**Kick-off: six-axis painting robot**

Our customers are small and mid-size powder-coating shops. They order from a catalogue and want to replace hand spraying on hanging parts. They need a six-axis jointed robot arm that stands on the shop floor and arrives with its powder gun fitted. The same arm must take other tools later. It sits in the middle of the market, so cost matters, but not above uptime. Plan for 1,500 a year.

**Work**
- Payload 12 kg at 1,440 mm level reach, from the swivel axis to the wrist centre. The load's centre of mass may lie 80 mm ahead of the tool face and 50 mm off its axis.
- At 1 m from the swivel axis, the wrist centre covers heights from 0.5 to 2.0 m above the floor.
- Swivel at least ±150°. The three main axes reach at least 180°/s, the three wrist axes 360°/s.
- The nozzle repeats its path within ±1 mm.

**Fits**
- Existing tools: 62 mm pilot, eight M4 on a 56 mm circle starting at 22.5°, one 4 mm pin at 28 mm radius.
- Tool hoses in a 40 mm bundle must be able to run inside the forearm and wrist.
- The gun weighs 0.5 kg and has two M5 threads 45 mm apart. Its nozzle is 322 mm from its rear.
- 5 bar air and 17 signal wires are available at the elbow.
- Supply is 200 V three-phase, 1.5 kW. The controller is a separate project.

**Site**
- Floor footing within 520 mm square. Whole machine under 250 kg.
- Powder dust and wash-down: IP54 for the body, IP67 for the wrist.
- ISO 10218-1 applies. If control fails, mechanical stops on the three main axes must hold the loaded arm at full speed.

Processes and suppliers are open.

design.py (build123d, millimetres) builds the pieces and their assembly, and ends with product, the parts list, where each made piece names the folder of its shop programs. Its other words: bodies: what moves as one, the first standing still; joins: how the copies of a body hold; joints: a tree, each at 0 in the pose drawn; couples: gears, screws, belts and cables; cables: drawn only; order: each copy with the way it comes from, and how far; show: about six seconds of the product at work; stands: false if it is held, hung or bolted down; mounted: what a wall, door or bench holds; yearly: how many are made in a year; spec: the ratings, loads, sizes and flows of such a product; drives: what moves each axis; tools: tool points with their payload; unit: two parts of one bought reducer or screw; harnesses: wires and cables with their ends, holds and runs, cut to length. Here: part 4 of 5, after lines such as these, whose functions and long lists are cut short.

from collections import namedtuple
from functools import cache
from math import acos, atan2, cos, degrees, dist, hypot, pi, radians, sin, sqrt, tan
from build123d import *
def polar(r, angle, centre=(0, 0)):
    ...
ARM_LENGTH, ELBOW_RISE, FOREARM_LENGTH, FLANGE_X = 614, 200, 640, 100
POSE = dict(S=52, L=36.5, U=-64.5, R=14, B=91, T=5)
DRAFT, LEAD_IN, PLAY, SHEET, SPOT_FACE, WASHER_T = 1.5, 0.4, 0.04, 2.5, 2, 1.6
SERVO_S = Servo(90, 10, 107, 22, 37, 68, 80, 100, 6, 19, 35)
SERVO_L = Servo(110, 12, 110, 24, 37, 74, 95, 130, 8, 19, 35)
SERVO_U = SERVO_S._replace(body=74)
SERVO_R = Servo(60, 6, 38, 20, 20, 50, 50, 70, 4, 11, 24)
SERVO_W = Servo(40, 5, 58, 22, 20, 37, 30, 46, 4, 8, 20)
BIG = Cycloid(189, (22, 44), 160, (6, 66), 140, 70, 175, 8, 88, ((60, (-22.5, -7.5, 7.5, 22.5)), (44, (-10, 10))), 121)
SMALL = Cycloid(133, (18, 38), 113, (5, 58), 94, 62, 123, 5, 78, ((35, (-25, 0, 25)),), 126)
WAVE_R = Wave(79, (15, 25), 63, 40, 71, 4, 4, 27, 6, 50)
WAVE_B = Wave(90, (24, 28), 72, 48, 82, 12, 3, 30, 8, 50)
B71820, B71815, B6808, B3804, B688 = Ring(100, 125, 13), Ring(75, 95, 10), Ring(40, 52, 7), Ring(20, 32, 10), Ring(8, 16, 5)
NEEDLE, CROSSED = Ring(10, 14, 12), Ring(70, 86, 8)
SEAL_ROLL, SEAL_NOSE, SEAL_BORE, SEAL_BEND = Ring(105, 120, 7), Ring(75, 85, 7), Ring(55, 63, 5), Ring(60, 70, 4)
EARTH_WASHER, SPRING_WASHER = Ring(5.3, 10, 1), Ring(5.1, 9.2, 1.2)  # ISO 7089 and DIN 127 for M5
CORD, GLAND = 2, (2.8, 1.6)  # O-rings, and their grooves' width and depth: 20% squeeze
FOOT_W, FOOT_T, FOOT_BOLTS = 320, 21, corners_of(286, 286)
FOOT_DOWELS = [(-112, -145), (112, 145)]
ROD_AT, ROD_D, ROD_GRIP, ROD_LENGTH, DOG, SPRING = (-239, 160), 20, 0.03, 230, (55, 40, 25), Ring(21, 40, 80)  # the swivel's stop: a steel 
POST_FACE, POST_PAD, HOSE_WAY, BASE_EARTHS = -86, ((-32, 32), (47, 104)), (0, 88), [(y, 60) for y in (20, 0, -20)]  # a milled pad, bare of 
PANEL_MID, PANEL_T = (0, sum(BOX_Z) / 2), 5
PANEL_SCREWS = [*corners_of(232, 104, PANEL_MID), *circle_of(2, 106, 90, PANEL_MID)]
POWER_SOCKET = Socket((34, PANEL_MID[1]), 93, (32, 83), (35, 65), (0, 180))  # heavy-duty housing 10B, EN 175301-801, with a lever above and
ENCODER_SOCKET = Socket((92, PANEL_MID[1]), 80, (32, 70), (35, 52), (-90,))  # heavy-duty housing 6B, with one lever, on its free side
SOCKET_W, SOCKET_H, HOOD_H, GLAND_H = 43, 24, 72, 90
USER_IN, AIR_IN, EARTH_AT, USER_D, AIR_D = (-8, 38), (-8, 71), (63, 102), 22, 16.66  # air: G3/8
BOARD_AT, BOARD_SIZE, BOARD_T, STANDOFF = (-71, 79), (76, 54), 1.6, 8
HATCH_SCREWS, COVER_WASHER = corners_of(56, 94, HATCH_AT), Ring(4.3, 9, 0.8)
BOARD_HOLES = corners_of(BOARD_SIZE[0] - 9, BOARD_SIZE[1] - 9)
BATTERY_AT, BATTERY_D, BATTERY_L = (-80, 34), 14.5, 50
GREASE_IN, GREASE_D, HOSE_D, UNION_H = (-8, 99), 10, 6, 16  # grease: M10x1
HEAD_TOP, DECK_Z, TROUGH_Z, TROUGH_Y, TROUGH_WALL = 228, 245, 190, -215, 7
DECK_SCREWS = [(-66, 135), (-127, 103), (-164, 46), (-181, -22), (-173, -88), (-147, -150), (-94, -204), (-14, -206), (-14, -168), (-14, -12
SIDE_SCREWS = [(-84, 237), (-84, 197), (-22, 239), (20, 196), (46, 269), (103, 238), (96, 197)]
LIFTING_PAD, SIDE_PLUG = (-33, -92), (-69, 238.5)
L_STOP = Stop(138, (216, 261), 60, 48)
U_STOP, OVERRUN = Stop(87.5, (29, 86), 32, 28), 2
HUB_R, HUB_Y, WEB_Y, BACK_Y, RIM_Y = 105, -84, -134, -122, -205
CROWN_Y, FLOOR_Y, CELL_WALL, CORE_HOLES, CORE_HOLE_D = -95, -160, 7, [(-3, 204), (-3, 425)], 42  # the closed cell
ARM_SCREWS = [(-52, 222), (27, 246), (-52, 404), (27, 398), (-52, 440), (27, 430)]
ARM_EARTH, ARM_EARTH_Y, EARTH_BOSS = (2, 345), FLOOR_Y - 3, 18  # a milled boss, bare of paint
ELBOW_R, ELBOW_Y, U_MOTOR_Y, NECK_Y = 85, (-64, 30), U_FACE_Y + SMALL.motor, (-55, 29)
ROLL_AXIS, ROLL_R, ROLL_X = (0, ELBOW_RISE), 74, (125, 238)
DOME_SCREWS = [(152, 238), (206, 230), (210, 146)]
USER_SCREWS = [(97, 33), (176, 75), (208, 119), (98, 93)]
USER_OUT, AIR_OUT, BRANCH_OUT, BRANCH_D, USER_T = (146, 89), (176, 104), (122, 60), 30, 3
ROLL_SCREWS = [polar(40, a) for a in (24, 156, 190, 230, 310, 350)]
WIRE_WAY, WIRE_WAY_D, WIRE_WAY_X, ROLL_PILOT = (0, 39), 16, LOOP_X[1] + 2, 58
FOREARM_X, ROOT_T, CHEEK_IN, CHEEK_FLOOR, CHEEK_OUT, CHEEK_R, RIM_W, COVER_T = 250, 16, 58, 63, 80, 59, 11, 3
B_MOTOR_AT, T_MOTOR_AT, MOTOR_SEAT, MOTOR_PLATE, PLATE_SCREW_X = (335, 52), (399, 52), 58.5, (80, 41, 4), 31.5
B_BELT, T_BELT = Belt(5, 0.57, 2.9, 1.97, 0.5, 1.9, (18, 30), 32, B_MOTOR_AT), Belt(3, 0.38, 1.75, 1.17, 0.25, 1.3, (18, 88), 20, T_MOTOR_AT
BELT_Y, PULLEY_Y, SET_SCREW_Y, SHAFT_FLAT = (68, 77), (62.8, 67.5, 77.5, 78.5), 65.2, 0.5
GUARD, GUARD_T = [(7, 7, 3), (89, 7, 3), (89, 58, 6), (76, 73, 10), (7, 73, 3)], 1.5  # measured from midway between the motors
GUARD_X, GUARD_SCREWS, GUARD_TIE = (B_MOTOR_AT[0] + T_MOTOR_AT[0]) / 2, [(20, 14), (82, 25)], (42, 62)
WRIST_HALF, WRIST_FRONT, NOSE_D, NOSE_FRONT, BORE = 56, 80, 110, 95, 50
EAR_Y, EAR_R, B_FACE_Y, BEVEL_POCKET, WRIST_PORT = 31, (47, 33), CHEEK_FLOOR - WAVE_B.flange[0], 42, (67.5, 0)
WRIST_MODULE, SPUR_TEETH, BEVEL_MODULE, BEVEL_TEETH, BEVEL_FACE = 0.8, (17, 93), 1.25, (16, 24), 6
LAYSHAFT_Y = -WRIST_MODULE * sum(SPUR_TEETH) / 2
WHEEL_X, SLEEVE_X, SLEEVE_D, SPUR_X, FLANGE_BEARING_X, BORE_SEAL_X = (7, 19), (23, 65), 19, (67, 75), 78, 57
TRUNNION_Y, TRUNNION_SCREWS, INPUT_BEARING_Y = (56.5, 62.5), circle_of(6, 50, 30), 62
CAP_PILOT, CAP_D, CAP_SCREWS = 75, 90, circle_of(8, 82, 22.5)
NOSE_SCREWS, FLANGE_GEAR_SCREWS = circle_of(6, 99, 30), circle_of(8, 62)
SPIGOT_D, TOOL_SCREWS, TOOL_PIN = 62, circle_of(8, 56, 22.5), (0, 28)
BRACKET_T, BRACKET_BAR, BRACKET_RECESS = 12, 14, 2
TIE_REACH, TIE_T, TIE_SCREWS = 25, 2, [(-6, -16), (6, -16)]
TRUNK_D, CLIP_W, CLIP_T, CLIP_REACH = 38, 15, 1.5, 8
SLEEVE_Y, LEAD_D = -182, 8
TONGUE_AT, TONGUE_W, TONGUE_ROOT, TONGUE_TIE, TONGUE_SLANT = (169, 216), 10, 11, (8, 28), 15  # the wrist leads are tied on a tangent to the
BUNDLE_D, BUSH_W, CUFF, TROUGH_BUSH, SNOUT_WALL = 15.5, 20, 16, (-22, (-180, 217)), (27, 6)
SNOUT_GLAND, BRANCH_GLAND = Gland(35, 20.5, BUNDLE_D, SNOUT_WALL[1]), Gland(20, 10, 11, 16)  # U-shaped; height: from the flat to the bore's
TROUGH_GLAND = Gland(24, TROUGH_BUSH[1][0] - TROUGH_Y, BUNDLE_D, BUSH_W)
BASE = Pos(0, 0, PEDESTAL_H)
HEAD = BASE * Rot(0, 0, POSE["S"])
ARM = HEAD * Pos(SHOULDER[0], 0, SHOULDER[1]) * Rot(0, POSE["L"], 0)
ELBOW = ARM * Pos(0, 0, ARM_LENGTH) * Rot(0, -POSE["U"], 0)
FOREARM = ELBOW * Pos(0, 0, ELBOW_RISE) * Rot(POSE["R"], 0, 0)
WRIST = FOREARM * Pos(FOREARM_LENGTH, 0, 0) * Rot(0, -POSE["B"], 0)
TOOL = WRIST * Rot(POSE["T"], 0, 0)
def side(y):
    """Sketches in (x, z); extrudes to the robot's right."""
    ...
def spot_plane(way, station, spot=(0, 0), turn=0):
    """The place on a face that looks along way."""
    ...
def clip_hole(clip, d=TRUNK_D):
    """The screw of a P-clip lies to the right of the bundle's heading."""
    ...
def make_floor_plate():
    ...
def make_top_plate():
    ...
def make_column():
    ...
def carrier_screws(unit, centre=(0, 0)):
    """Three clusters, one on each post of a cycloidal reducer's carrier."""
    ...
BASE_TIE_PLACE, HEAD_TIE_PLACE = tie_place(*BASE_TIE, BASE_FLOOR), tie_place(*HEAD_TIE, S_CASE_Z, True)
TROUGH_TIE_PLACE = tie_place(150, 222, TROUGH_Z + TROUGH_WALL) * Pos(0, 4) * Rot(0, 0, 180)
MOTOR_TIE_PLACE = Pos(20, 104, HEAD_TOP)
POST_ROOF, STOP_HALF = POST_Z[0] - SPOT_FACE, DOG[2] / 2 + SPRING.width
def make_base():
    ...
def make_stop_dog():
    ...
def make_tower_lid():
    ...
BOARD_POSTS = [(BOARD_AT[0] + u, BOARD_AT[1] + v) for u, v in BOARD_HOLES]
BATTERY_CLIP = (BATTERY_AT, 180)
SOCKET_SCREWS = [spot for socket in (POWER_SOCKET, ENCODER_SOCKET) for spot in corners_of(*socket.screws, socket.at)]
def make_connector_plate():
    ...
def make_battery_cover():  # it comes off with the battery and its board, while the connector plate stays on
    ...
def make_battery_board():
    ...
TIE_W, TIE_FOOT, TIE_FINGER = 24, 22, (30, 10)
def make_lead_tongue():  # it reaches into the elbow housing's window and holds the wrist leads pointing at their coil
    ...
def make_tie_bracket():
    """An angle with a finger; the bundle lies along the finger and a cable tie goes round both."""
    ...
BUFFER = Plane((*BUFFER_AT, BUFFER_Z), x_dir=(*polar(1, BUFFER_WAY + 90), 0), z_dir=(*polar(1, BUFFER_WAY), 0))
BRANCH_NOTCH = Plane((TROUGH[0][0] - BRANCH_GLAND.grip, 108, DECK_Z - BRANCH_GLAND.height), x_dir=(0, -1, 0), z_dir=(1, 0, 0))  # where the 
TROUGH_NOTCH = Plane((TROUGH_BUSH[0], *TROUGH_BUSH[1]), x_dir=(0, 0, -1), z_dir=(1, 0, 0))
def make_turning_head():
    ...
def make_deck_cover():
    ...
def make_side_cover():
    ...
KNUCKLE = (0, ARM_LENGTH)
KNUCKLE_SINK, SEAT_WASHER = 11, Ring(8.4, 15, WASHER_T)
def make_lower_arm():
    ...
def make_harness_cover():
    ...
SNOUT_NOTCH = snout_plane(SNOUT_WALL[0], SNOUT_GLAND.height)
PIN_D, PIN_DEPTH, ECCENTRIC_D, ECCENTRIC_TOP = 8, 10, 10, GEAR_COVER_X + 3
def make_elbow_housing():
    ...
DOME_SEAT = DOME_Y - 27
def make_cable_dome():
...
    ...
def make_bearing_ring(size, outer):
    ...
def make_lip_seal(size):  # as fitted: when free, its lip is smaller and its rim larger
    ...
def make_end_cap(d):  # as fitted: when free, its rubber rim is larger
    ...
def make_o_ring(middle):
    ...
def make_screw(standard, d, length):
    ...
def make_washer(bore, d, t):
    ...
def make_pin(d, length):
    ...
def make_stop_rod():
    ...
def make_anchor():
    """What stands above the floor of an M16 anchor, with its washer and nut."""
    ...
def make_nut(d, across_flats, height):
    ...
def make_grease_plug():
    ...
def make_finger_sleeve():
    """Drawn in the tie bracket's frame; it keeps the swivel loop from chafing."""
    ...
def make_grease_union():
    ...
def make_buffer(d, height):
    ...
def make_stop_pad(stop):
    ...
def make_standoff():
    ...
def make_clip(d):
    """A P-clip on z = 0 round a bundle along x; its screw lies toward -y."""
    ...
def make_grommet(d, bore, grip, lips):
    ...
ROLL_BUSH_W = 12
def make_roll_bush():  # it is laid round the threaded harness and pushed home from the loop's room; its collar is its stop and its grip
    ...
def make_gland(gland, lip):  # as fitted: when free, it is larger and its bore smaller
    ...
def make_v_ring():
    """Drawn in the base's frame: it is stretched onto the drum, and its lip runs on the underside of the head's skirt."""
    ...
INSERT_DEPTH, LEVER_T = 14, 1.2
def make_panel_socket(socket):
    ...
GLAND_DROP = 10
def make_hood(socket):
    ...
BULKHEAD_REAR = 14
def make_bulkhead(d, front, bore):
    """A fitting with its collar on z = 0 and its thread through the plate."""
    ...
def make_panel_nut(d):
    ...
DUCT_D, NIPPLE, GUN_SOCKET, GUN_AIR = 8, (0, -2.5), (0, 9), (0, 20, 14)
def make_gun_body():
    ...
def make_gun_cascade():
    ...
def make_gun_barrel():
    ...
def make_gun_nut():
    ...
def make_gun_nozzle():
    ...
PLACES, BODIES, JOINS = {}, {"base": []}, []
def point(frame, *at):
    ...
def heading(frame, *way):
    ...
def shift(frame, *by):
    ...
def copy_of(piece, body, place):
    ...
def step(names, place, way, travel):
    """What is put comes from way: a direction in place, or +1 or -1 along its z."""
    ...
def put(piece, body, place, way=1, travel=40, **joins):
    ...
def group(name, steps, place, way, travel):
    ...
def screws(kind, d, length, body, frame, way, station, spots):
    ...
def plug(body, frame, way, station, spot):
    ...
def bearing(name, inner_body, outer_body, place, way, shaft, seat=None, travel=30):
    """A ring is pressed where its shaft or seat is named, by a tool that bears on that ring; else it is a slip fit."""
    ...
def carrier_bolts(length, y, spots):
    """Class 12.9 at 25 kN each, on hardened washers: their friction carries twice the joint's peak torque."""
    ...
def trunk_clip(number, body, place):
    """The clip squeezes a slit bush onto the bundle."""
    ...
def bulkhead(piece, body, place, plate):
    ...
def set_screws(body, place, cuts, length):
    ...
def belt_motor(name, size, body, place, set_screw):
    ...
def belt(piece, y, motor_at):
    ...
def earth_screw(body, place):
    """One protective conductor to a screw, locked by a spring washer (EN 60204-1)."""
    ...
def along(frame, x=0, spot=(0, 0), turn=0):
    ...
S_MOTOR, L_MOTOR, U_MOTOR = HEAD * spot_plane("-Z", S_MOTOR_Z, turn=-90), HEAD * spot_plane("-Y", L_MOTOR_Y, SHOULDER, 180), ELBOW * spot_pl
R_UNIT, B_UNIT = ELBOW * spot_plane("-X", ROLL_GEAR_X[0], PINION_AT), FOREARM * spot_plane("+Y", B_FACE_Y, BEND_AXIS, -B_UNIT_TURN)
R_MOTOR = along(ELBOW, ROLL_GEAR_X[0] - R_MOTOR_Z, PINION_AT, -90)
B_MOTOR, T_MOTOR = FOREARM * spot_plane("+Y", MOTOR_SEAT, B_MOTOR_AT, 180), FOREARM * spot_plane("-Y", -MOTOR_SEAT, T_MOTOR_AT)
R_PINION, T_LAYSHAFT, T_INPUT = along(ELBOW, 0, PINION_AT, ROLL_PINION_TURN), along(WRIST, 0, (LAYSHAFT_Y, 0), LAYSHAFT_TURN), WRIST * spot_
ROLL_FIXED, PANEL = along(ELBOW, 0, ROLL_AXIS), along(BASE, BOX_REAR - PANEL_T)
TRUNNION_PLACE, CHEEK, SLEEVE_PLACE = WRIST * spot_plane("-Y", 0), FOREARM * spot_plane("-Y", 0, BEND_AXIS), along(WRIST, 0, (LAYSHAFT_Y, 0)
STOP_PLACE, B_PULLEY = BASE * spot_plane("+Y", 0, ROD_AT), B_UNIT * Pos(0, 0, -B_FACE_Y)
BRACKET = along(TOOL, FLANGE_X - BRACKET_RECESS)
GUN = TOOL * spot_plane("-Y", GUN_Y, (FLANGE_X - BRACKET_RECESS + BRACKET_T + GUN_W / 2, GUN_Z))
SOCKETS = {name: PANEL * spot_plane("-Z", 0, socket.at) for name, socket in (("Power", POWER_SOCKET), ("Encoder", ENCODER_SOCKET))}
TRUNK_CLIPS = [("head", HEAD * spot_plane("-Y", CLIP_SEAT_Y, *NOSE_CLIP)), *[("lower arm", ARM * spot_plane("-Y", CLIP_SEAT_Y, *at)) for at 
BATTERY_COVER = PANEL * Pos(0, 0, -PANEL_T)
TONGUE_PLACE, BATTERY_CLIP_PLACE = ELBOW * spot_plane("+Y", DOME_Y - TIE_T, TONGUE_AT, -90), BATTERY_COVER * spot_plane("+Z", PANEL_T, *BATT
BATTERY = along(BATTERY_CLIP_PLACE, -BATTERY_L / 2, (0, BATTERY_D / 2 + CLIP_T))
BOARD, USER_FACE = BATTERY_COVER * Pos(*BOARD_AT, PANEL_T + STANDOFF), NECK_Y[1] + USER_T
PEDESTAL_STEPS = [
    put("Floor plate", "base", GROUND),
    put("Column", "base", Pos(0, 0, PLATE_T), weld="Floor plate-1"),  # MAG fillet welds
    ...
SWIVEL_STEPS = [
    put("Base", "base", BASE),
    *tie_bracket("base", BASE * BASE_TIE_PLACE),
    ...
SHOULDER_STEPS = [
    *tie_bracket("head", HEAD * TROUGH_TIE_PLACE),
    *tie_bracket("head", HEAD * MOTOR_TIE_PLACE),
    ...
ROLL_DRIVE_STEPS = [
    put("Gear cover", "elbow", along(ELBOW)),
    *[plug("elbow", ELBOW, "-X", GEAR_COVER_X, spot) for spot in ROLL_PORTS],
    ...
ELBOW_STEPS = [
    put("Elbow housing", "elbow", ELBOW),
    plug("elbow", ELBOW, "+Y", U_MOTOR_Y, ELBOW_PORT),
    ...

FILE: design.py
WRIST_STEPS = [
    put("Wrist body", "wrist", WRIST),
    plug("wrist", WRIST, "+Y", WRIST_HALF - 1, WRIST_PORT),
    *[put("Wrist plug", "wrist", WRIST * place, travel=10) for place, _ in WRIST_PORTS],
    *group("layshaft sleeve", [
        put("Layshaft sleeve", "wrist", SLEEVE_PLACE),
        put("Needle bearing", "wrist", SLEEVE_PLACE * Pos(0, 0, NEEDLE_X), press="Layshaft sleeve-1"),
        *[bearing("Small bearing", "T layshaft", "wrist", T_LAYSHAFT * Pos(0, 0, x), -1, None, "Layshaft sleeve-1") for x in LAYSHAFT_BEARINGS[::-1]],
        put("Layshaft", "T layshaft", T_LAYSHAFT, travel=80),
        put("Mesh spacer", "T layshaft", T_LAYSHAFT, -1),
        put("Wheel key", "T layshaft", T_LAYSHAFT, (1, 0, 0), 10, press="Layshaft-1"),
    ], SLEEVE_PLACE, -1, 125),
    put("Bevel room cap", "wrist", WRIST * spot_plane("+Y", -BORE / 2 - 0.5), 1, 10, press="Wrist body-1"),
    put("Bore seal", "wrist", WRIST * spot_plane("-X", BORE_SEAL_X + SEAL_BORE.width), -1, press="Wrist body-1"),
    *group("flange", [
        put("Tool flange", "flange", along(TOOL)),
        bearing("Flange bearing", "flange", "wrist", along(WRIST, FLANGE_BEARING_X), -1, "Tool flange-1"),
        put("Tool pin", "flange", along(TOOL, FLANGE_X - 5, TOOL_PIN), press="Tool flange-1"),  # the flange's back lies on an anvil that passes inside the bearing
        put("Flange gear", "flange", along(TOOL), -1),
        screws("Cap", 3, 16, "flange", TOOL, "-X", SPUR_X[0], FLANGE_GEAR_SCREWS),
    ], along(WRIST), 1, 40),
    put("Nose O-ring", "wrist", along(WRIST, WRIST_FRONT + GLAND[1] / 2)),
    put("Nose cap", "wrist", along(WRIST)),
    screws("Cap", 4, 16, "wrist", WRIST, "+X", NOSE_SEAT, NOSE_SCREWS),
    put("Nose seal", "wrist", along(WRIST, NOSE_SEAL_X), press="Nose cap-1"),
    screws("Set", 4, 12, "wrist", WRIST, "+Z", ROCKER_TOP, ROCKER_SCREWS),
]
FOREARM_STEPS = [
    put("Forearm", "forearm", FOREARM, (1, 0, 0)),
    screws("Cap", 6, 25, "forearm", FOREARM, "+X", ROOT_SEAT, ROLL_SCREWS),
    *group("wrist", WRIST_STEPS, FOREARM, (1, 0, 0), 130),
    step([copy_of("Bend circular spline", "forearm", B_UNIT), copy_of("Bend flexspline", "wrist", WRIST * spot_plane("+Y", B_FACE_Y)), copy_of("Bend wave generator", "B input", B_UNIT)], B_UNIT, 1, 50),
    screws("Cap", 3, 8, "forearm", B_UNIT, "+Z", WAVE_B.flange[1], wave_screws(WAVE_B)),
    {"put": screws("Painted", 5, 12, "wrist", WRIST, "-Y", EAR_Y + SPOT_FACE, output_screws(WAVE_B))["put"], "path": [shift(WRIST, 0, -20, 0), shift(WRIST, -90, 0, 0)]},
    {"put": [copy_of("Bevel wheel", "T layshaft", T_LAYSHAFT)], "path": [shift(WRIST, NUT_X[0] - WHEEL_X[1] - 0.5, 0, 0), shift(WRIST, 0, -60, 0)]},
    put("Layshaft washer", "T layshaft", T_LAYSHAFT * spot_plane("-Z", WHEEL_X[0]), travel=50),
    put("Layshaft nut", "T layshaft", T_LAYSHAFT * spot_plane("-Z", WHEEL_X[0] - WASHER_T), travel=50),
    put("Layshaft cap", "wrist", WRIST * spot_plane("-X", EAR_BACK, SLEEVE_AXIS[0]), travel=10, press="Wrist body-1"),
    *group("trunnion", [
        put("Trunnion", "wrist", TRUNNION_PLACE),
        bearing("Pinion bearing", "T input", "wrist", T_INPUT * Pos(0, 0, INPUT_BEARING_Y), -1, "Input shaft-1", "Trunnion-1"),
        *group("input shaft", [put("Input shaft", "T input", T_INPUT), put("Bevel pinion", "T input", T_INPUT * Pos(0, 0, -LAYSHAFT_Y), -1, press="Input shaft-1")], T_INPUT, -1, 40),  # the inner ring rests on a tube meanwhile
        put("Pinion shim", "wrist", TRUNNION_PLACE * Pos(0, 0, WRIST_HALF), -1),
    ], TRUNNION_PLACE, 1, 40),
    screws("Cap", 3, 10, "wrist", TRUNNION_PLACE, "+Z", TRUNNION_SEAT, TRUNNION_SCREWS),
    *group("cheek cap", [
        put("Cheek cap", "forearm", CHEEK),
        bearing("Trunnion bearing", "wrist", "forearm", CHEEK * Pos(0, 0, CHEEK_BEARING_Y), -1, None, "Cheek cap-1"),
        put("Trunnion seal", "forearm", CHEEK * Pos(0, 0, CHEEK_IN), -1, press="Cheek cap-1"),
    ], CHEEK, 1, 40),
    screws("Sunk", 3, 8, "forearm", CHEEK, "+Z", CAP_FACE - SUNK_BELOW, CAP_SCREWS),
    put("Flange pulley", "T input", T_INPUT),
    screws("Sunk", 3, 10, "T input", T_INPUT, "+Z", PULLEY_Y[3] - SUNK_BELOW, PULLEY_SCREWS),
    *group("bend pulley", [put("Bend pulley", "B input", B_PULLEY), *set_screws("B input", B_PULLEY, BEND_PULLEY_CUTS, 16)], B_PULLEY, 1, 20),
    *belt_motor("Bend", B_BELT, "B rotor", B_MOTOR, 12),
    *belt_motor("Flange", T_BELT, "T rotor", T_MOTOR, 6),
    {"put": put("Roll bush", "forearm", along(FOREARM, WIRE_WAY_X, WIRE_WAY), press="Roll shaft-1")["put"], "path": [shift(ELBOW, -40, 0, 0), shift(ELBOW, 0, -32, -10), shift(ELBOW, 0, -80, -8)]},
    put("Lead guard", "forearm", FOREARM * spot_plane("+Y", -CHEEK_FLOOR - GUARD_T, (GUARD_X, 0), 180), -1),
    put("Lead guard", "forearm", FOREARM * spot_plane("-Y", CHEEK_FLOOR + GUARD_T, (GUARD_X, 0)), -1),
    *[screws("Button", 4, 8, "forearm", place, "-Z", 0, GUARD_SCREWS) for place in PLACES["Lead guard"]],
    belt("Bend belt", BELT_Y[1], B_MOTOR_AT),
    belt("Flange belt", -BELT_Y[0], T_MOTOR_AT),
]
PANEL_STEPS = [
    put("Connector plate", "base", PANEL),
    *[put(name + " socket", "base", place) for name, place in SOCKETS.items()],
    screws("Cap", 4, 8, "base", PANEL, "-Z", -4, SOCKET_SCREWS),
    *[bulk for name, spot in (("User socket", USER_IN), ("Air port", AIR_IN), ("Grease inlet", GREASE_IN)) for bulk in bulkhead(name, "base", PANEL * spot_plane("-Z", 0, spot), PANEL_T)],
    *earth_screw("base", PANEL * Pos(*EARTH_AT, PANEL_T)),
]
BATTERY_STEPS = [
    put("Battery cover", "base", BATTERY_COVER),
    *[put("Stand-off", "base", BATTERY_COVER * Pos(*spot, PANEL_T), travel=10) for spot in BOARD_POSTS],
    *group("battery", [put("Battery clip", "base", BATTERY_CLIP_PLACE), put("Battery", "base", BATTERY, clamp="Battery clip-1")], PANEL, 1, 30),
    screws("Cap", 5, 8, "base", BATTERY_COVER, "+Z", PANEL_T + 2 * CLIP_T, [clip_hole(BATTERY_CLIP, BATTERY_D)]),
    put("Battery board", "base", BOARD),
    screws("Button", 3, 6, "base", BOARD, "+Z", BOARD_T, BOARD_HOLES),
]
USER_STEPS = [
    put("User plate", "elbow", ELBOW * side(USER_FACE).location),
    *[bulk for name, spot in (("User socket", USER_OUT), ("Air port", AIR_OUT)) for bulk in bulkhead(name, "elbow", ELBOW * spot_plane("+Y", USER_FACE, spot), USER_T)],
    put("Branch grommet", "elbow", ELBOW * spot_plane("+Y", NECK_Y[1], BRANCH_OUT), snap="User plate-1"),
]
CLOSING_STEPS = [
    *[each for number, (body, place) in enumerate(TRUNK_CLIPS, 1) for each in trunk_clip(number, body, place)],
    put("Trough grommet", "head", HEAD * TROUGH_NOTCH.location, (0, -1, 0), 55),
    put("Deck grommet", "head", HEAD * BRANCH_NOTCH.location, (0, -1, 0), 25, press="Turning head-1"),
    put("Snout grommet", "elbow", ELBOW * SNOUT_NOTCH.location, (0, 1, 0)),
    *group("connector panel", PANEL_STEPS, PANEL, -1, 45),
    screws("Cover", 5, 12, "base", PANEL, "-Z", 0, PANEL_SCREWS),
    *group("battery cover", BATTERY_STEPS, PANEL, -1, 45),
    *[put("Cover washer", "base", BATTERY_COVER * spot_plane("-Z", 0, spot), travel=4) for spot in HATCH_SCREWS],
    screws("Cover", 4, 10, "base", BATTERY_COVER, "-Z", -COVER_WASHER.width, HATCH_SCREWS),
    *group("user panel", USER_STEPS, ELBOW, (0, 1, 0), 45),
    screws("Cover", 4, 10, "elbow", ELBOW, "+Y", USER_FACE, USER_SCREWS),
    put("Deck cover", "head", HEAD * Pos(0, 0, DECK_Z), travel=20),
    screws("Painted", 4, 10, "head", HEAD, "+Z", DECK_Z + SHEET, DECK_SCREWS),
    put("Deck buffer", "head", HEAD * BUFFER.location, travel=12),
    put("Side cover", "head", HEAD * side(TROUGH_Y).location),
    screws("Painted", 4, 10, "head", HEAD, "-Y", TROUGH_Y - SHEET, SIDE_SCREWS),
    screws("Painted", 8, 10, "head", HEAD, "-Y", TROUGH_Y - SHEET, [SIDE_PLUG]),
    put("Harness cover", "lower arm", ARM * side(RIM_Y).location),
    screws("Painted", 5, 10, "lower arm", ARM, "-Y", RIM_Y - SHEET, ARM_SCREWS),
    put("Cable dome", "elbow", ELBOW, (0, -1, 0)),
    screws("Painted", 4, 35, "elbow", ELBOW, "-Y", DOME_SEAT, DOME_SCREWS),
    put("Right forearm cover", "forearm", FOREARM * side(-CHEEK_OUT).location, travel=20),
    screws("Sunk", 3, 10, "forearm", FOREARM, "-Y", -CHEEK_OUT - COVER_T + SUNK_BELOW, COVER_SCREWS),
    put("Left forearm cover", "forearm", FOREARM * side(CHEEK_OUT + COVER_T).location, -1, 20),
    screws("Sunk", 3, 10, "forearm", FOREARM, "+Y", CHEEK_OUT + COVER_T - SUNK_BELOW, COVER_SCREWS),
    *[put(name + " hood", "base", place) for name, place in SOCKETS.items()],
]
GUN_STEPS = [
    put("Gun bracket", "flange", BRACKET),
    screws("Cap", 4, 16, "flange", BRACKET, "+Z", BRACKET_T, TOOL_SCREWS),
    step([copy_of("Gun " + part, "flange", GUN) for part in ("body", "cascade", "barrel", "nut", "nozzle")], TOOL, 1, 30),
    screws("Button", 5, 16, "flange", BRACKET, "-Z", SPOT_FACE, GUN_HOLES),
]
ORDER = [
    *PEDESTAL_STEPS,
    *group("swivel", SWIVEL_STEPS, BASE, 1, 40),
    *[put("Foot dowel", "base", BASE * Pos(*spot, -12), press="Top plate-1") for spot in FOOT_DOWELS],
    *[{"put": screws("Cap", 16, 35, "base", BASE, "+Z", FOOT_T - SPOT_FACE, [spot])["put"], "path": [[0, 0, 40], [0, spot[1], 0]]} for spot in FOOT_BOLTS],
    *SHOULDER_STEPS,
    *group("elbow", ELBOW_STEPS, ELBOW, (0, 1, 0), 40),
    *carrier_bolts(45, WEB_Y + KNUCKLE_SINK, carrier_screws(SMALL, KNUCKLE)),
    *FOREARM_STEPS, *CLOSING_STEPS, *GUN_STEPS,
]


# ================================================================ Wiring
# The controller stands in a cabinet of its own. Its stop circuit, separate from the motion control, cuts the servo amplifiers' torque, opens the contactor ahead of them and drops the brakes.
#   200 V three-phase, one amplifier a motor, through the power socket: S 3.8 A, L 6.5 A, U 3.3 A, R 1.6 A, B and T 1.3 A (three times that for seconds)
#   24 V brake outputs, one a motor, through the power socket: S, L and U 0.45 A, R, B and T 0.3 A
#   5 V 0.7 A encoder rail and six twisted data pairs, through the encoder socket and the battery board, which adds 3.6 V for the turn counters; the rail has a 2 A fuse and heavier cores, as the encoders need 4.75 V
#   screens: each encoder cable's drain wire (FG) has a pin in every plug; the board joins them to the controller's and, by its four stand-offs and the battery cover's bare rim, to the earthed connector plate
#   17 user wires and one air line, from the connector plate to the elbow
#   earth: from the power socket's leading PE contact to the base; from two more screws there to the connector plate and the lower arm; head, elbow and forearm are earthed by their motors
# The 200 V plugs are M17 power (630 V, with a leading earth) in the open and Micro-Fit (600 V) under sealed covers.
# The arm's harness is tied in through the connector box, with the head turned so that its tie faces the box. The wrist's is a wear part: it unplugs under the cable dome and behind the lead guards.
# Its four motor plugs pass the roll shaft's 16 wire way one after another; the slit roll bush is then closed round the bundle and pushed in through the dome's window.
MOTORS = {  # copies that carry the sockets, motor, frame, plugs, phase wire, amps
    "S": ("Swivel brake-1", "Swivel encoder-1", SERVO_S, S_MOTOR, ("M17 6", "M12 8"), "AWG20", 3.8),
    "L": ("Shoulder brake-1", "Shoulder encoder-1", SERVO_L, L_MOTOR, ("M17 6", "M12 8"), "AWG16", 6.5),
    "U": ("Elbow brake-1", "Elbow encoder-1", SERVO_U, U_MOTOR, ("M17 6", "M12 8"), "AWG20", 3.3),
    "R": ("Roll brake-1", "Roll encoder-1", SERVO_R, R_MOTOR, ("M17 6", "M8 6"), "AWG22", 1.6),
    "B": ("Wrist encoder-1", "Wrist encoder-1", SERVO_W, B_MOTOR, ("Micro-Fit 2x3", "DF11 6"), "AWG24", 1.3),
    "T": ("Wrist encoder-2", "Wrist encoder-2", SERVO_W, T_MOTOR, ("Micro-Fit 2x3", "DF11 6"), "AWG24", 1.3),
}
INLET_NETS = ["VIN", "GND", *[f"{axis}_DATA{pole}" for axis in POSE for pole in "PN"], "FG", "FG"]
BUNDLE_R, SLEEVE, ENCODER_PLUGS = (10.5, 8.5, 6), f"grey sleeve {TRUNK_D}", {"J2": "SLU", "J5": "RBT"}


def encoder_nets(axis):
    return ["+5V", "GND", "BAT", f"{axis}_DATAP", f"{axis}_DATAN", "FG"]


def end(on, by, frame, at, out, **more):
    return {"on": on, "by": by, "at": point(frame, *at), "out": heading(frame, *out), **more}


def hold(frame, at, way=(1, 0, 0), **by):
    return {**by, "at": point(frame, *at), "along": heading(frame, *way)}


def way(frame, *points):
    return [point(frame, *at) for at in points]


def round_swivel(frame, *stations):
    return [point(frame, *polar(r, angle), z) for angle, r, z in stations]


def round_roll(*stations):
    return [point(ELBOW, x, *polar(r, angle, ROLL_AXIS)) for angle, r, x in stations]


def user_wires(start, end):
    return [[f"USER{k}", f"{start}.{k}", f"{end}.{k}", "AWG26 flex white", 0.5] for k in range(1, 18)]


def user_plug(mate, out):
    return {"by": "Micro-Fit 2x9", "body": "base", "mates": mate, "at": point(BASE, -225, -38, 27), "out": heading(BASE, 0, -out, 0), "row": heading(BASE, 1, 0, 0), "after": "@connector panel"}


BASE_TERMINALS = ("main earth", "plate link", "arm link")
ARM_ENDS = {
    "power": end("Power hood-1", "heavy-duty 42", SOCKETS["Power"], (0, 0, -INSERT_DEPTH), (0, 0, -1), drawn="Power socket-1", amps=10),
    **{ref: {"board": "Battery board-1", "ref": ref} for ref in ENCODER_PLUGS},
    **{name: end(f"Earth washer-{k}", "ring M5", BASE, (POST_FACE, *spot), (-1, 0, 0.6), row=heading(BASE, -1, 0, 0)) for k, (name, spot) in enumerate(zip(BASE_TERMINALS, BASE_EARTHS), 1)},
    "arm earth": end("Earth washer-4", "ring M5", ARM, (ARM_EARTH[0], ARM_EARTH_Y, ARM_EARTH[1]), (0, -0.4, -1), row=heading(ARM, 0, -1, 0)),
    "plate earth": end("Earth washer-5", "ring M5", PANEL, (*EARTH_AT, PANEL_T), (0, -0.6, 1), row=heading(PANEL, 0, 0, 1)),
    "user in": user_plug("User inlet.plug", 1),
    "air in": end("Air port-1", "fitting", PANEL, (*AIR_IN, BULKHEAD_REAR), (0, 0, 1)),
    "user out": end("User socket-2", "lead", ELBOW, (USER_OUT[0], USER_FACE - BULKHEAD_REAR, USER_OUT[1]), (0, -1, 0)),
    "air out": end("Air port-2", "fitting", ELBOW, (AIR_OUT[0], USER_FACE - BULKHEAD_REAR, AIR_OUT[1]), (0, -1, 0)),
}
ARM_WIRES = [["PE", "power.PE", "main earth.1", "1.5 mm2 green-yellow"], ["PE", "plate link.1", "plate earth.1", "1.5 mm2 green-yellow"], ["PE", "arm link.1", "arm earth.1", "AWG20 flex green-yellow"],
             *user_wires("user in", "user out")]
ARM_CABLES, WRIST_ENDS, WRIST_WIRES, WRIST_CABLES = [{"kind": "PU hose 6x4", "d": 6, "from": "air in", "to": "air out"}], {}, [], []
for name, by, at in (("wrist power", "Micro-Fit 2x6", (178, -124, 198)), ("wrist encoders", "DF11 12", (176, -137, 196))):
    for ends, other, out in ((ARM_ENDS, "Wrist", 1), (WRIST_ENDS, "Arm", -1)):
        ends[name] = {"by": by, "body": "elbow", "mates": f"{other}.{name}", "at": point(ELBOW, *at), "out": heading(ELBOW, out, 0, 0), "row": heading(ELBOW, 0, 0, 1)}

def motor_wires(axis, *plugs):
    """Each of the two plugs is a name and the axes that share it, six pins to each."""
    size, amps = MOTORS[axis][-2:]
    leads = [*[(f"{axis}_{phase}", f"{size} flex {colour}", amps) for phase, colour in zip("UVW", ("red", "white", "blue"))], ("PE", f"{size} flex green-yellow", 0),
             *[(f"{axis}_BRAKE{pole}", "AWG26 flex black", 0.45 if axis in "SLU" else 0.3) for pole in "PN"]]
    return [[net, *[f"{name}.{6 * axes.index(axis) + pin}" for name, axes in plugs], wire, load] for pin, (net, wire, load) in enumerate(leads, 1)]


ARM_ENCODER_CABLE, WRIST_ENCODER_CABLE = ("2x2x0.08 + 2x0.25", 3.9), ("2x2x0.05 + 2x0.14", 3.5)  # cores and diameter; red and black are the heavy pair, and the roll coil needs the thinner cable


def encoder_cable(axis, cable, *plugs):
    sizes, d = cable
    leads = zip(encoder_nets(axis), ("red", "black", "orange", "blue", "white", "green"))
    cores = [[net, *[str(6 * axes.index(axis) + pin) for _, axes in plugs], colour, 0.12 * (pin < 3)] for pin, (net, colour) in enumerate(leads, 1)]
    return {"kind": f"{sizes} screened twisted-pair robot cable", "d": d, "from": plugs[0][0], "to": plugs[1][0], "cores": cores}


for axis, (power_on, encoder_on, servo, frame, plugs, *_) in MOTORS.items():
    angled = {"S": heading(HEAD, 0, 0, -1), "L": heading(HEAD, 0, 0, -1), "U": heading(ELBOW, 1, 0, 0), "R": heading(ELBOW, 0, 1, 0)}
    more = {"keyed": "by the length of its branch", **({"exit": angled[axis]} if axis in angled else {"row": heading(frame, 0, 0, 1)})}
    ends = WRIST_ENDS if servo is SERVO_W else ARM_ENDS
    ends[f"{axis} motor"] = end(power_on, plugs[0], frame, power_mouth(servo), (1, 0, 0), **more)
    ends[f"{axis} encoder"] = end(encoder_on, plugs[1], frame, encoder_mouth(servo), (1, 0, 0), **more)
    power, encoder = (f"{axis} motor", axis), (f"{axis} encoder", axis)
    if servo is SERVO_W:
        WRIST_WIRES += motor_wires(axis, ("wrist power", "BT"), power)
        WRIST_CABLES.append(encoder_cable(axis, WRIST_ENCODER_CABLE, ("wrist encoders", "BT"), encoder))
        power, encoder = ("wrist power", "BT"), ("wrist encoders", "BT")
    ARM_WIRES += motor_wires(axis, ("power", list(MOTORS)), power)
    ARM_CABLES += [encoder_cable(axis, ARM_ENCODER_CABLE, board, encoder) for board in ENCODER_PLUGS.items() if axis in board[1]]

FINGER_X = (-TIE_FINGER[0] - TIE_W / 2) / 2
SLEEVE_SIDES = {"nose": 1, "arm foot": -1, "arm top": 1}  # the grey sleeves end in cuffs beside the bushes that grip the bundle
ARM_HOLDS = {
    "box": hold(BASE, (-138, 18, 57), (0.3, 1, 0)),
    "base tie": hold(BASE * BASE_TIE_PLACE, (FINGER_X, BUNDLE_R[0] + TIE_T, TIE_REACH), tie="Finger sleeve-1"),
    "head tie": hold(HEAD * HEAD_TIE_PLACE, (FINGER_X, -TIE_T - BUNDLE_R[0], TIE_REACH), (-1, 0, 0), tie="Finger sleeve-2"),
    "trough tie": hold(HEAD * TROUGH_TIE_PLACE, (FINGER_X, -TIE_T - BUNDLE_R[1], TIE_REACH), tie="Tie bracket-3"),
    "main motors": hold(HEAD * MOTOR_TIE_PLACE, (FINGER_X, BUNDLE_R[2], TIE_REACH), tie="Tie bracket-4"),
    **{name: hold(place, (0, 0, TRUNK_D / 2 + CLIP_T), by=f"Trunk bush-{k}") for k, (name, (_, place)) in enumerate(zip(SLEEVE_SIDES, TRUNK_CLIPS), 1)},
    **{name + " cuff": hold(place, (ahead * CUFF, 0, TRUNK_D / 2 + CLIP_T)) for (name, ahead), (_, place) in zip(SLEEVE_SIDES.items(), TRUNK_CLIPS)},
    "trough wall": hold(HEAD * TROUGH_NOTCH.location, (0, 0, BUSH_W / 2), (0, 0, 1), by="Trough grommet-1"),
    "deck": hold(HEAD * BRANCH_NOTCH.location, (0, 0, BRANCH_GLAND.grip / 2), (0, 0, 1), by="Deck grommet-1"),
    "snout": hold(ELBOW * SNOUT_NOTCH.location, (0, 0, SNOUT_GLAND.grip / 2), (0, 0, 1), by="Snout grommet-1"),
    "snout cuff": hold(ELBOW * SNOUT_NOTCH.location, (0, 0, SNOUT_GLAND.grip / 2 - CUFF), (0, 0, 1)),
    "neck": hold(ELBOW, (190, -36, 128), (-0.2, 0.3, -1)),
    "grommet": hold(ELBOW, (BRANCH_OUT[0], USER_FACE - USER_T / 2, BRANCH_OUT[1]), (0, 1, 0), by="Branch grommet-1"),
    "elbow motors": hold(ELBOW, (118, 72, 98), (-0.3, 0, 1)),
    "roll motor": hold(ELBOW, (40, 20, 168), (0, -1, 0.2)),
}
SERVICE_LOOPS = {  # length and way; the connector plate and the battery cover come 150 off the box with every lead on
    "power": (300, (-215, 20, 72), (-205, -30, 72), (-190, -70, 68), (-150, -68, 64), (-140, -30, 62)),
    "J2": (330, (-215, -85, 88), (-170, -100, 95), (-130, -80, 105), (-100, -85, 90), (-110, -80, 55), (-140, -40, 52)),
    "J5": (330, (-215, -58, 92), (-170, -85, 104), (-125, -72, 112), (-92, -92, 95), (-105, -90, 48), (-140, -45, 46)),
    "plate earth": (340, (-215, 55, 102), (-205, 0, 104), (-195, -60, 100), (-160, -85, 85), (-142, -45, 72)),
    "user in": (280, (-222, -85, 27), (-185, -105, 30), (-130, -105, 38), (-95, -105, 38), (-110, -70, 38), (-140, -35, 42)),
    "air in": (320, (-215, -20, 52), (-195, -70, 48), (-150, -100, 52), (-115, -90, 66), (-130, -45, 70)),
}
ARM_RUNS = [
    *[{"via": [name, length, *way(BASE, *loop), "box"], **({"cover": "braid"} if name in ("power", "user in") else {})} for name, (length, *loop) in SERVICE_LOOPS.items()],
    *[["box", length, name] for name, length in zip(BASE_TERMINALS, (48, 52, 66))],
    {"via": ["box", 58, "base tie"], "cover": "braid"},
    {"via": ["base tie", 690, *round_swivel(BASE, (125, 127, 52), (95, 124, 46), (60, 122, 46), (30, 122, 60), (14, 124, 104), (30, 120, 148), (60, 120, 163), (100, 122, 163), (140, 125, 163)), "head tie"], "cover": "braid"},
    {"via": ["head tie", 140, *way(HEAD, (-96, 92, 180), (-104, 98, 214)), "deck", 71, "main motors"], "cover": "sleeve"},
    *[{"via": ["main motors", length, f"{axis} motor"], "cover": "sleeve"} for axis, length in (("S", 100), ("L", 215))],
    *[["main motors", length, f"{axis} encoder"] for axis, length in (("S", 135), ("L", 220))],
    {"via": ["head tie", 260, *round_swivel(HEAD, (150, 132, 180), (175, 140, 208), (200, 158, 221)), "trough tie"], "cover": "braid"},
    {"via": ["trough tie", 165, *way(HEAD, (-70, -168, 218)), "trough wall", 83, *way(HEAD, (30, SLEEVE_Y, 211)), "nose", CUFF, "nose cuff"], "cover": "braid"},
    {"via": ["nose cuff", 503, *way(HEAD, *[(x, -185, z) for x, z in ((105, 278), (174, 333), (255, 396), (279, 463), (258, 555))]), "arm foot cuff"], "cover": "grey sleeve 42"},
    {"via": ["arm foot cuff", CUFF, "arm foot", 171, "arm top", CUFF, "arm top cuff"], "cover": "braid"},
    ["arm foot", 95, "arm earth"],
    {"via": ["arm top cuff", 378, *way(ARM, (-26, -183, 480), (-25, -172, 545), (20, -160, 612), (85, -146, 638), (135, -134, 606)), "snout cuff"], "cover": SLEEVE},
    {"via": ["snout cuff", CUFF, "snout"], "cover": "braid"},
    ["snout", 140, *way(ELBOW, (184, -104, 164), (192, -70, 156)), "neck"],
    ["neck", 95, "user out"],
    ["neck", 64, "air out"],
    ["neck", 155, *way(ELBOW, (160, -34, 92), (128, -20, 64)), "grommet"],
    {"via": ["grommet", 63, "elbow motors"], "cover": "sleeve"},
    {"via": ["elbow motors", 115, "U motor"], "cover": "sleeve"},
    ["elbow motors", 120, "U encoder"],
    {"via": ["elbow motors", 130, "roll motor"], "cover": "sleeve"},
    {"via": ["roll motor", 80, "R motor"], "cover": "sleeve"},
    ["roll motor", 90, "R encoder"],
    ["snout", 110, *way(ELBOW, (178, -126, 164), (206, -124, 182)), "wrist power"],
    ["snout", 145, *way(ELBOW, (178, -134, 156), (204, -136, 176)), "wrist encoders"],
]
WRIST_HOLDS = {
    "coil tie": hold(TONGUE_PLACE * Pos(TONGUE_TIE[0], 0, TONGUE_TIE[1]) * Rot(0, TONGUE_SLANT, 0), (0, LEAD_D / 2 + 0.5, 0), (0, 0, 1), tie="Lead tongue-1"),
    "roll bush": hold(FOREARM, (WIRE_WAY_X + ROLL_BUSH_W / 2, *WIRE_WAY), by="Roll bush-1"),
    "fork": hold(FOREARM, (266, *WIRE_WAY)),
    **{name: hold(place, (*GUARD_TIE, GUARD_T + 3.5), tie=f"Lead guard-{k}") for k, (name, place) in enumerate(zip(("right guard", "left guard"), PLACES["Lead guard"]), 1)},
}
ROLL_COIL = round_roll(*[(120 - 45 * k, 46, 172 + 1.9 * k) for k in range(16)])  # two turns, which open and close like a clock spring
WRIST_RUNS = [
    *[[name, length, *way(ELBOW, (142, y, 205), (160, y + 4, 216)), "coil tie"] for name, length, y in (("wrist power", 115, -122), ("wrist encoders", 110, -130))],
    {"via": ["coil tie", 645, *ROLL_COIL, "roll bush"], "cover": "braid"},
    ["roll bush", 37, "fork"],
    *[["fork", length, *way(FOREARM, (286, -14, 48)), f"B {plug}"] for plug, length in (("motor", 60), ("encoder", 58))],
    {"via": ["fork", 100, *way(FOREARM, (288, -22, 38), (300, -50, 50)), "right guard", 175, *way(FOREARM, (350, -48, 60), (367, -22, 56), (367, 25, 56), (384, 52, 60)), "left guard"], "cover": "braid"},
    *[["left guard", length, *way(FOREARM, (436, 58, 60), (450, 44, 52)), f"T {plug}"] for plug, length in (("motor", 85), ("encoder", 82))],
]


def controller_cable(hood, d, beside):
    """From the hood down to a coil of spare length that leans on the column, and away along the floor."""
    coil = [([-188 - beside + 42 * sin(radians(a)) - 22 * cos(radians(a)) - (a - 90) / 30, *polar(134, a, (-40, 168))], [42 * cos(radians(a)) + 22 * sin(radians(a)), *polar(134, a + 90)]) for a in range(90, 600, 90)]
    stations = [(point(hood, 0, GLAND_DROP, GLAND_H), [-1, 0, 0]), (point(hood, 0, 70, GLAND_H + 40), [0, 0, -1]), ([-305, 60 + beside, 530], [0.5, 0.1, -1]), ([-205 - beside, 60, 365], [0.7, -0.4, -1]),
                *coil, ([-330, 50 - beside, d / 2], [-1, 0.3, 0]), ([-540, 115 - beside, d / 2], [-1, 0.3, 0])]
    return {"d": d, "finish": "black rubber", "through": [["base", *station] for station in stations]}


GUN_TAIL = (4, 4, -105)
GUN_LINES = {"powder": ("antistatic powder hose 11x8", 11, "fitting", (*NIPPLE, -16), (0, 0, -1), 90), "gun cable": ("gun cable", 5, "lead", (*GUN_SOCKET, -6), (0, 0, -1), 102),
             "rinsing air": ("PU hose 4x2.5", 4, "fitting", GUN_AIR, (0, 0, -1), 122)}
HARNESSES = [
    {"name": "Wrist", "after": "@flange motor", "ends": WRIST_ENDS, "holds": WRIST_HOLDS, "runs": WRIST_RUNS, "wires": WRIST_WIRES, "cables": WRIST_CABLES},
    {"name": "Arm", "after": "Flange belt-1", "ends": ARM_ENDS, "holds": ARM_HOLDS, "runs": ARM_RUNS, "wires": ARM_WIRES, "cables": ARM_CABLES},
    {"name": "Encoder inlet", "after": "Earth screw M5x10-5",
     "ends": {"socket": end("Encoder hood-1", "heavy-duty 24", SOCKETS["Encoder"], (0, 0, -INSERT_DEPTH), (0, 0, -1), drawn="Encoder socket-1", amps=10), "board": {"board": "Battery board-1", "ref": "J1"}},
     "runs": [["socket", 340, *way(PANEL, (98, 80, 60), (78, 100, 112), (10, 110, 118), (-45, 108, 90), (-62, 102, 50)), "board"]],
     "cables": [{"kind": "7x2x0.14 + 2x0.34 screened twisted-pair cable", "d": 6.5, "from": "socket", "to": "board",  # the heavy pair is the 5 V supply
                 "cores": [[net, str(pin), str(pin), ("white", "blue")[pin % 2], 0.7 * (pin < 3)] for pin, net in enumerate(INLET_NETS, 1)]}]},
    {"name": "User inlet", "after": "Earth screw M5x10-5",
     "ends": {"socket": end("User socket-1", "lead", PANEL, (*USER_IN, BULKHEAD_REAR), (0, 0, 1)), "plug": user_plug("Arm.user in", -1)},
     "runs": [["socket", 52, "plug"]], "wires": user_wires("socket", "plug")},
    {"name": "Battery lead", "after": "Button screw M3x6-1",
     "ends": {"cell": end("Battery-1", "lead", BATTERY, (0, 0, 0), (0, 0, -1)), "board": {"board": "Battery board-1", "ref": "J3"}},
     "runs": [{"via": ["cell", 95, *way(BATTERY_COVER, (-43, 37, 24), (-64, 51, 42)), "board"], "cover": "twisted"}],
     "wires": [["CELL", "cell.1", "board.1", "AWG26 red"], ["GND", "cell.2", "board.2", "AWG26 black"]]},
    {"name": "Swivel grease", "after": "Hose bush-1", "cables": [{"kind": "PU hose 6x4", "d": HOSE_D, "from": "inlet", "to": "reducer"}],
     "ends": {"inlet": end("Grease inlet-1", "fitting", PANEL, (*GREASE_IN, BULKHEAD_REAR), (0, 0, 1)), "reducer": end("Grease union-1", "fitting", BASE, (0, 0, POST_ROOF - UNION_H), (0, 0, -1))},
     "holds": {"bush": hold(BASE, (POST_FACE + 8, *HOSE_WAY), by="Hose bush-1")},
     "runs": [["inlet", 340, *way(BASE, (-228, 10, 92), (-220, 70, 92), (-175, 100, 92), (-140, 62, 92), (-125, 14, 90)), "bush", 96, "reducer"]]},
    *[{"name": f"Gun, {name}", "cables": [{"kind": kind, "d": d, "from": "gun", "to": "loom"}], "runs": [["gun", length, "loom"]],
       "ends": {"gun": end("Gun body-1", by, GUN, at, out), "loom": {"by": "open", "body": "flange", "at": point(GUN * Pos(0, 7 * k - 5), *GUN_TAIL), "out": heading(GUN, 0, 0, 1)}}}
      for k, (name, (kind, d, by, at, out, length)) in enumerate(GUN_LINES.items())],
]
# The booth's own lines: the controller's two cables, the wrapped loom that carries the gun's three lines on to the wall, and two tubes that hang over the base.
BOOTH_LINES = [
    controller_cable(SOCKETS["Power"], 18, 0),
    controller_cable(SOCKETS["Encoder"], 14, 17),
    {"d": 24, "finish": "white plastic", "through": [["flange", point(GUN, *GUN_TAIL), heading(GUN, 0, 0, -1)], ["flange", point(GUN, 50, -50, -155), heading(GUN, 0.2, -1, 0)],
                                                     ["base", [173, 520, 663], [-1, -0.2, -0.4]], ["base", [-200, 430, 681], [-1, -0.3, 0.5]], ["base", [-409, 370, 911], [-0.5, -0.2, 1]], ["base", [-520, 320, 1313], [-0.2, -0.1, 1]]]},
    *[{"d": 6, "finish": "orange plastic", "through": [["base", [x + 12, 138, far], [-0.1, 0, 1]], ["base", [x, 138, 915], [0, 0, 1]], ["base", [x, 108, 946], [0, -1, 0]], ["base", [x, -108, 948], [0, -1, 0]],
                                                        ["base", [x + 4, -139, 915], [0, 0, -1]], ["base", [x + 8, -136, 560], [0, 0, -1]], ["base", tip, [-0.25, 0, -1]]]}
      for x, far, tip in ((-184, 480, [-189, -136, 398]), (-172, 520, [-205, -190, 190]))],
]


def copies(piece, shape):
    return [place * shape for place in PLACES[piece]]


if __name__ == "__main__":
    assembly = Compound(children=[
        *copies("Floor plate", make_floor_plate()),  # Floor plate
        *copies("Column", make_column()),  # Column
        *copies("Top plate", make_top_plate()),  # Top plate
        *copies("Base", make_base()),  # Base
        *copies("Turning head", make_turning_head()),  # Turning head
        *copies("Lower arm", make_lower_arm()),  # Lower arm
        *copies("Elbow housing", make_elbow_housing()),  # Elbow housing
        *copies("Cable dome", make_cable_dome()),  # Cable dome
        *copies("Gear cover", make_gear_cover()),  # Gear cover
        *copies("Forearm", make_forearm()),  # Forearm
        *copies("Wrist body", make_wrist_body()),  # Wrist body
        *copies("Tower lid", make_tower_lid()),  # Tower lid
        *copies("Connector plate", make_connector_plate()),  # Connector plate
        *copies("Battery cover", make_battery_cover()),  # Battery cover
        *copies("Deck cover", make_deck_cover()),  # Deck cover
        *copies("Side cover", make_side_cover()),  # Side cover
        *copies("Harness cover", make_harness_cover()),  # Harness cover
        *copies("User plate", make_user_plate()),  # User plate
        *copies("Right forearm cover", make_right_forearm_cover()),  # Right forearm cover
        *copies("Left forearm cover", make_left_forearm_cover()),  # Left forearm cover
        *copies("Roll retainer", make_roll_retainer()),  # Roll retainer
        *copies("Nose cap", make_nose_cap()),  # Nose cap
        *copies("Motor adapter", make_motor_adapter()),  # Motor adapter
        *copies("Bend motor pulley", make_motor_pulley(B_BELT)),  # Bend motor pulley
        *copies("Flange motor pulley", make_motor_pulley(T_BELT)),  # Flange motor pulley
        *copies("Bend pulley", make_bend_pulley()),  # Bend pulley
        *copies("Flange pulley", make_flange_pulley()),  # Flange pulley
        *copies("Tie bracket", make_tie_bracket()),  # Tie bracket
        *copies("Lead tongue", make_lead_tongue()),  # Lead tongue
        *copies("Lead guard", make_lead_guard()),  # Lead guard
        *copies("Motor plate", make_motor_plate()),  # Motor plate
        *copies("Bend belt guide", make_belt_guide(B_BELT)),  # Bend belt guide
        *copies("Flange belt guide", make_belt_guide(T_BELT)),  # Flange belt guide
        *copies("Roll shaft", make_roll_shaft()),  # Roll shaft
        *copies("Trunnion", make_trunnion()),  # Trunnion
        *copies("Mesh spacer", make_mesh_spacer()),  # Mesh spacer
        *copies("Layshaft sleeve", make_layshaft_sleeve()),  # Layshaft sleeve
        *copies("Pinion shim", make_pinion_shim()),  # Pinion shim
        *copies("Cheek cap", make_cheek_cap()),  # Cheek cap
        *copies("Preload ring", make_preload_ring()),  # Preload ring
        *copies("Eccentric pin", make_eccentric_pin()),  # Eccentric pin
        *copies("Tool flange", make_tool_flange()),  # Tool flange
        *copies("Roll gear", make_roll_gear()),  # Roll gear
        *copies("Roll pinion", make_roll_pinion()),  # Roll pinion
        *copies("Input shaft", make_input_shaft()),  # Input shaft
        *copies("Layshaft", make_layshaft()),  # Layshaft
        *copies("Flange gear", make_flange_gear()),  # Flange gear
        *copies("Battery board", make_battery_board()),  # Battery board
        *copies("Gun bracket", make_gun_bracket()),  # Gun bracket
        *copies("Stop dog", make_stop_dog()),  # Stop dog
        *copies("Swivel stator", make_stator(SERVO_S)),  # Swivel stator
        *copies("Swivel rotor", make_rotor(SERVO_S)),  # Swivel rotor
        *copies("Swivel brake", make_brake(SERVO_S)),  # Swivel brake
        *copies("Swivel encoder", make_encoder(SERVO_S)),  # Swivel encoder
        *copies("Swivel motor bearing inner", make_bearing_ring(motor_bearing(SERVO_S), outer=False)),  # Swivel motor bearing inner
        *copies("Swivel motor bearing outer", make_bearing_ring(motor_bearing(SERVO_S), outer=True)),  # Swivel motor bearing outer
        *copies("Shoulder stator", make_stator(SERVO_L)),  # Shoulder stator
        *copies("Shoulder rotor", make_rotor(SERVO_L)),  # Shoulder rotor
        *copies("Shoulder brake", make_brake(SERVO_L)),  # Shoulder brake
        *copies("Shoulder encoder", make_encoder(SERVO_L)),  # Shoulder encoder
        *copies("Shoulder motor bearing inner", make_bearing_ring(motor_bearing(SERVO_L), outer=False)),  # Shoulder motor bearing inner
        *copies("Shoulder motor bearing outer", make_bearing_ring(motor_bearing(SERVO_L), outer=True)),  # Shoulder motor bearing outer
        *copies("Elbow stator", make_stator(SERVO_U)),  # Elbow stator
        *copies("Elbow rotor", make_rotor(SERVO_U)),  # Elbow rotor
        *copies("Elbow brake", make_brake(SERVO_U)),  # Elbow brake
        *copies("Elbow encoder", make_encoder(SERVO_U)),  # Elbow encoder
        *copies("Elbow motor bearing inner", make_bearing_ring(motor_bearing(SERVO_U), outer=False)),  # Elbow motor bearing inner
        *copies("Elbow motor bearing outer", make_bearing_ring(motor_bearing(SERVO_U), outer=True)),  # Elbow motor bearing outer
        *copies("Roll stator", make_stator(SERVO_R)),  # Roll stator
        *copies("Roll rotor", make_rotor(SERVO_R)),  # Roll rotor
        *copies("Roll brake", make_brake(SERVO_R)),  # Roll brake
        *copies("Roll encoder", make_encoder(SERVO_R)),  # Roll encoder
        *copies("Roll motor bearing inner", make_bearing_ring(motor_bearing(SERVO_R), outer=False)),  # Roll motor bearing inner
        *copies("Roll motor bearing outer", make_bearing_ring(motor_bearing(SERVO_R), outer=True)),  # Roll motor bearing outer
        *copies("Wrist stator", make_stator(SERVO_W)),  # Wrist stator
        *copies("Wrist rotor", make_rotor(SERVO_W)),  # Wrist rotor
        *copies("Wrist brake", make_brake(SERVO_W)),  # Wrist brake
        *copies("Wrist encoder", make_encoder(SERVO_W)),  # Wrist encoder
        *copies("Wrist motor bearing inner", make_bearing_ring(motor_bearing(SERVO_W), outer=False)),  # Wrist motor bearing inner
        *copies("Wrist motor bearing outer", make_bearing_ring(motor_bearing(SERVO_W), outer=True)),  # Wrist motor bearing outer
        *copies("Main reducer case", make_reducer_case(BIG)),  # Main reducer case
        *copies("Main reducer carrier", make_reducer_carrier(BIG)),  # Main reducer carrier
        *copies("Main output bearing inner", make_bearing_ring(output_bearing(BIG), outer=False)),  # Main output bearing inner
        *copies("Main output bearing outer", make_bearing_ring(output_bearing(BIG), outer=True)),  # Main output bearing outer
        *copies("Main reducer seal", make_lip_seal(output_seal(BIG))),  # Main reducer seal
        *copies("Main input gear", make_input_gear()),  # Main input gear
        *copies("Main case O-ring", make_o_ring(BIG.spigot - 0.8 * CORD)),  # Main case O-ring
        *copies("Main carrier O-ring", make_o_ring(BIG.carrier - 6)),  # Main carrier O-ring
        *copies("Elbow reducer case", make_reducer_case(SMALL)),  # Elbow reducer case
        *copies("Elbow reducer carrier", make_reducer_carrier(SMALL)),  # Elbow reducer carrier
        *copies("Elbow output bearing inner", make_bearing_ring(output_bearing(SMALL), outer=False)),  # Elbow output bearing inner
        *copies("Elbow output bearing outer", make_bearing_ring(output_bearing(SMALL), outer=True)),  # Elbow output bearing outer
        *copies("Elbow reducer seal", make_lip_seal(output_seal(SMALL))),  # Elbow reducer seal
        *copies("Elbow input gear", make_input_gear()),  # Elbow input gear
        *copies("Elbow case O-ring", make_o_ring(SMALL.spigot - 0.8 * CORD)),  # Elbow case O-ring
        *copies("Elbow carrier O-ring", make_o_ring(SMALL.carrier - 6)),  # Elbow carrier O-ring
        *copies("Roll circular spline", make_wave_case(WAVE_R)),  # Roll circular spline
        *copies("Roll flexspline", make_flexspline(WAVE_R)),  # Roll flexspline
        *copies("Roll wave generator", make_roll_wave_generator()),  # Roll wave generator
        *copies("Bend circular spline", make_wave_case(WAVE_B)),  # Bend circular spline
        *copies("Bend flexspline", make_flexspline(WAVE_B)),  # Bend flexspline
        *copies("Bend wave generator", make_bend_wave_generator()),  # Bend wave generator
        *copies("Front roll bearing inner", make_bearing_ring(B71820, outer=False)),  # Front roll bearing inner
        *copies("Front roll bearing outer", make_bearing_ring(B71820, outer=True)),  # Front roll bearing outer
        *copies("Rear roll bearing inner", make_bearing_ring(B71815, outer=False)),  # Rear roll bearing inner
        *copies("Rear roll bearing outer", make_bearing_ring(B71815, outer=True)),  # Rear roll bearing outer
        *copies("Trunnion bearing inner", make_bearing_ring(B6808, outer=False)),  # Trunnion bearing inner
        *copies("Trunnion bearing outer", make_bearing_ring(B6808, outer=True)),  # Trunnion bearing outer
        *copies("Pinion bearing inner", make_bearing_ring(B3804, outer=False)),  # Pinion bearing inner
        *copies("Pinion bearing outer", make_bearing_ring(B3804, outer=True)),  # Pinion bearing outer
        *copies("Small bearing inner", make_bearing_ring(B688, outer=False)),  # Small bearing inner
        *copies("Small bearing outer", make_bearing_ring(B688, outer=True)),  # Small bearing outer
        *copies("Flange bearing inner", make_bearing_ring(CROSSED, outer=False)),  # Flange bearing inner
        *copies("Flange bearing outer", make_bearing_ring(CROSSED, outer=True)),  # Flange bearing outer
        *copies("Roll seal", make_lip_seal(SEAL_ROLL)),  # Roll seal
        *copies("Nose seal", make_lip_seal(SEAL_NOSE)),  # Nose seal
        *copies("Bore seal", make_lip_seal(SEAL_BORE)),  # Bore seal
        *copies("Trunnion seal", make_lip_seal(SEAL_BEND)),  # Trunnion seal
        *copies("Needle bearing", make_washer(*NEEDLE)),  # Needle bearing
        *copies("Wheel key", make_key()),  # Wheel key
        *copies("Bevel pinion", make_bevel(*BEVEL_TEETH, [y + LAYSHAFT_Y for y in PINION_Y], 16, PINION_BORE)),  # Bevel pinion
        *copies("Bevel wheel", make_bevel(*BEVEL_TEETH[::-1], WHEEL_X, 15, B688.bore)),  # Bevel wheel
        *copies("Bend belt", make_belt(B_BELT)),  # Bend belt
        *copies("Flange belt", make_belt(T_BELT)),  # Flange belt
        *copies("Bevel room cap", make_end_cap(BEVEL_POCKET)),  # Bevel room cap
        *copies("Layshaft cap", make_end_cap(SLEEVE_D)),  # Layshaft cap
        *copies("Grease plug", make_grease_plug()),  # Grease plug
        *copies("Wrist plug", make_screw("ISO4026", PLUG_D, 6)),  # Wrist plug
        *copies("Nose O-ring", make_o_ring(CROSSED.d + CORD)),  # Nose O-ring
        *copies("Grease union", make_grease_union()),  # Grease union
        *copies("Grease inlet", make_bulkhead(GREASE_D, 12, 3)),  # Grease inlet
        *copies("Grease inlet nut", make_panel_nut(GREASE_D)),  # Grease inlet nut
        *copies("Finger sleeve", make_finger_sleeve()),  # Finger sleeve
        *copies("Hose bush", make_grommet(WIRE_WAY_D, HOSE_D, 16, lips=False)),  # Hose bush
        *copies("Motor O-ring", make_o_ring(SERVO_S.pilot + CORD)),  # Motor O-ring
        *copies("Shoulder motor O-ring", make_o_ring(SERVO_L.pilot + CORD)),  # Shoulder motor O-ring
        *copies("Deck buffer", make_buffer(30, 10)),  # Deck buffer
        *copies("Shoulder stop pad", make_stop_pad(L_STOP)),  # Shoulder stop pad
        *copies("Elbow stop pad", make_stop_pad(U_STOP)),  # Elbow stop pad
        *copies("Stop spring", make_washer(*SPRING)),  # Stop spring
        *copies("Stop rod", make_stop_rod()),  # Stop rod
        *copies("Swivel seal", make_v_ring()),  # Swivel seal
        *copies("Core cap", make_end_cap(CORE_HOLE_D)),  # Core cap
        *copies("Seat washer", make_washer(*SEAT_WASHER)),  # Seat washer
        *copies("Trunk bush", make_grommet(TRUNK_D, BUNDLE_D, BUSH_W, lips=False)),  # Trunk bush
        *copies("Snout grommet", make_gland(SNOUT_GLAND, lip=2.5)),  # Snout grommet
        *copies("Trough grommet", make_gland(TROUGH_GLAND, lip=2)),  # Trough grommet
        *copies("Deck grommet", make_gland(BRANCH_GLAND, lip=0)),  # Deck grommet
        *copies("Anchor", make_anchor()),  # Anchor
        *copies("Layshaft washer", make_washer(6.4, 12, WASHER_T)),  # Layshaft washer
        *copies("Layshaft nut", make_nut(NUT_D, 10, 5.2)),  # Layshaft nut
        *copies("Pivot pin", make_pin(PIN_D, 20)),  # Pivot pin
        *copies("Stand-off", make_standoff()),  # Stand-off
        *copies("Trunk clip", make_clip(TRUNK_D)),  # Trunk clip

        *copies("Battery clip", make_clip(BATTERY_D)),  # Battery clip
        *copies("Battery", make_pin(BATTERY_D, BATTERY_L)),  # Battery
        *copies("Branch grommet", make_grommet(BRANCH_D, 9, USER_T, lips=True)),  # Branch grommet
        *copies("Roll bush", make_roll_bush()),  # Roll bush
        *copies("Power socket", make_panel_socket(POWER_SOCKET)),  # Power socket
        *copies("Power hood", make_hood(POWER_SOCKET)),  # Power hood
        *copies("Encoder socket", make_panel_socket(ENCODER_SOCKET)),  # Encoder socket
        *copies("Encoder hood", make_hood(ENCODER_SOCKET)),  # Encoder hood
        *copies("User socket", make_bulkhead(USER_D, 20, 0)),  # User socket
        *copies("User socket nut", make_panel_nut(USER_D)),  # User socket nut
        *copies("Air port", make_bulkhead(AIR_D, 16, 6)),  # Air port
        *copies("Air port nut", make_panel_nut(AIR_D)),  # Air port nut
        *copies("Gun body", make_gun_body()),  # Gun body
        *copies("Gun barrel", make_gun_barrel()),  # Gun barrel
        *copies("Gun cascade", make_gun_cascade()),  # Gun cascade
        *copies("Gun nut", make_gun_nut()),  # Gun nut
        *copies("Gun nozzle", make_gun_nozzle()),  # Gun nozzle
        *copies("Foot dowel", make_pin(12, 40)),  # Foot dowel
        *copies("Tool pin", make_pin(4, 8)),  # Tool pin
        *copies("Cover washer", make_washer(*COVER_WASHER)),  # Cover washer
        *copies("Earth washer", make_washer(*EARTH_WASHER)),  # Earth washer
        *copies("Earth spring washer", make_washer(*SPRING_WASHER)),  # Earth spring washer
        *copies("Lock nut", make_nut(12, 18, 6)),  # Lock nut
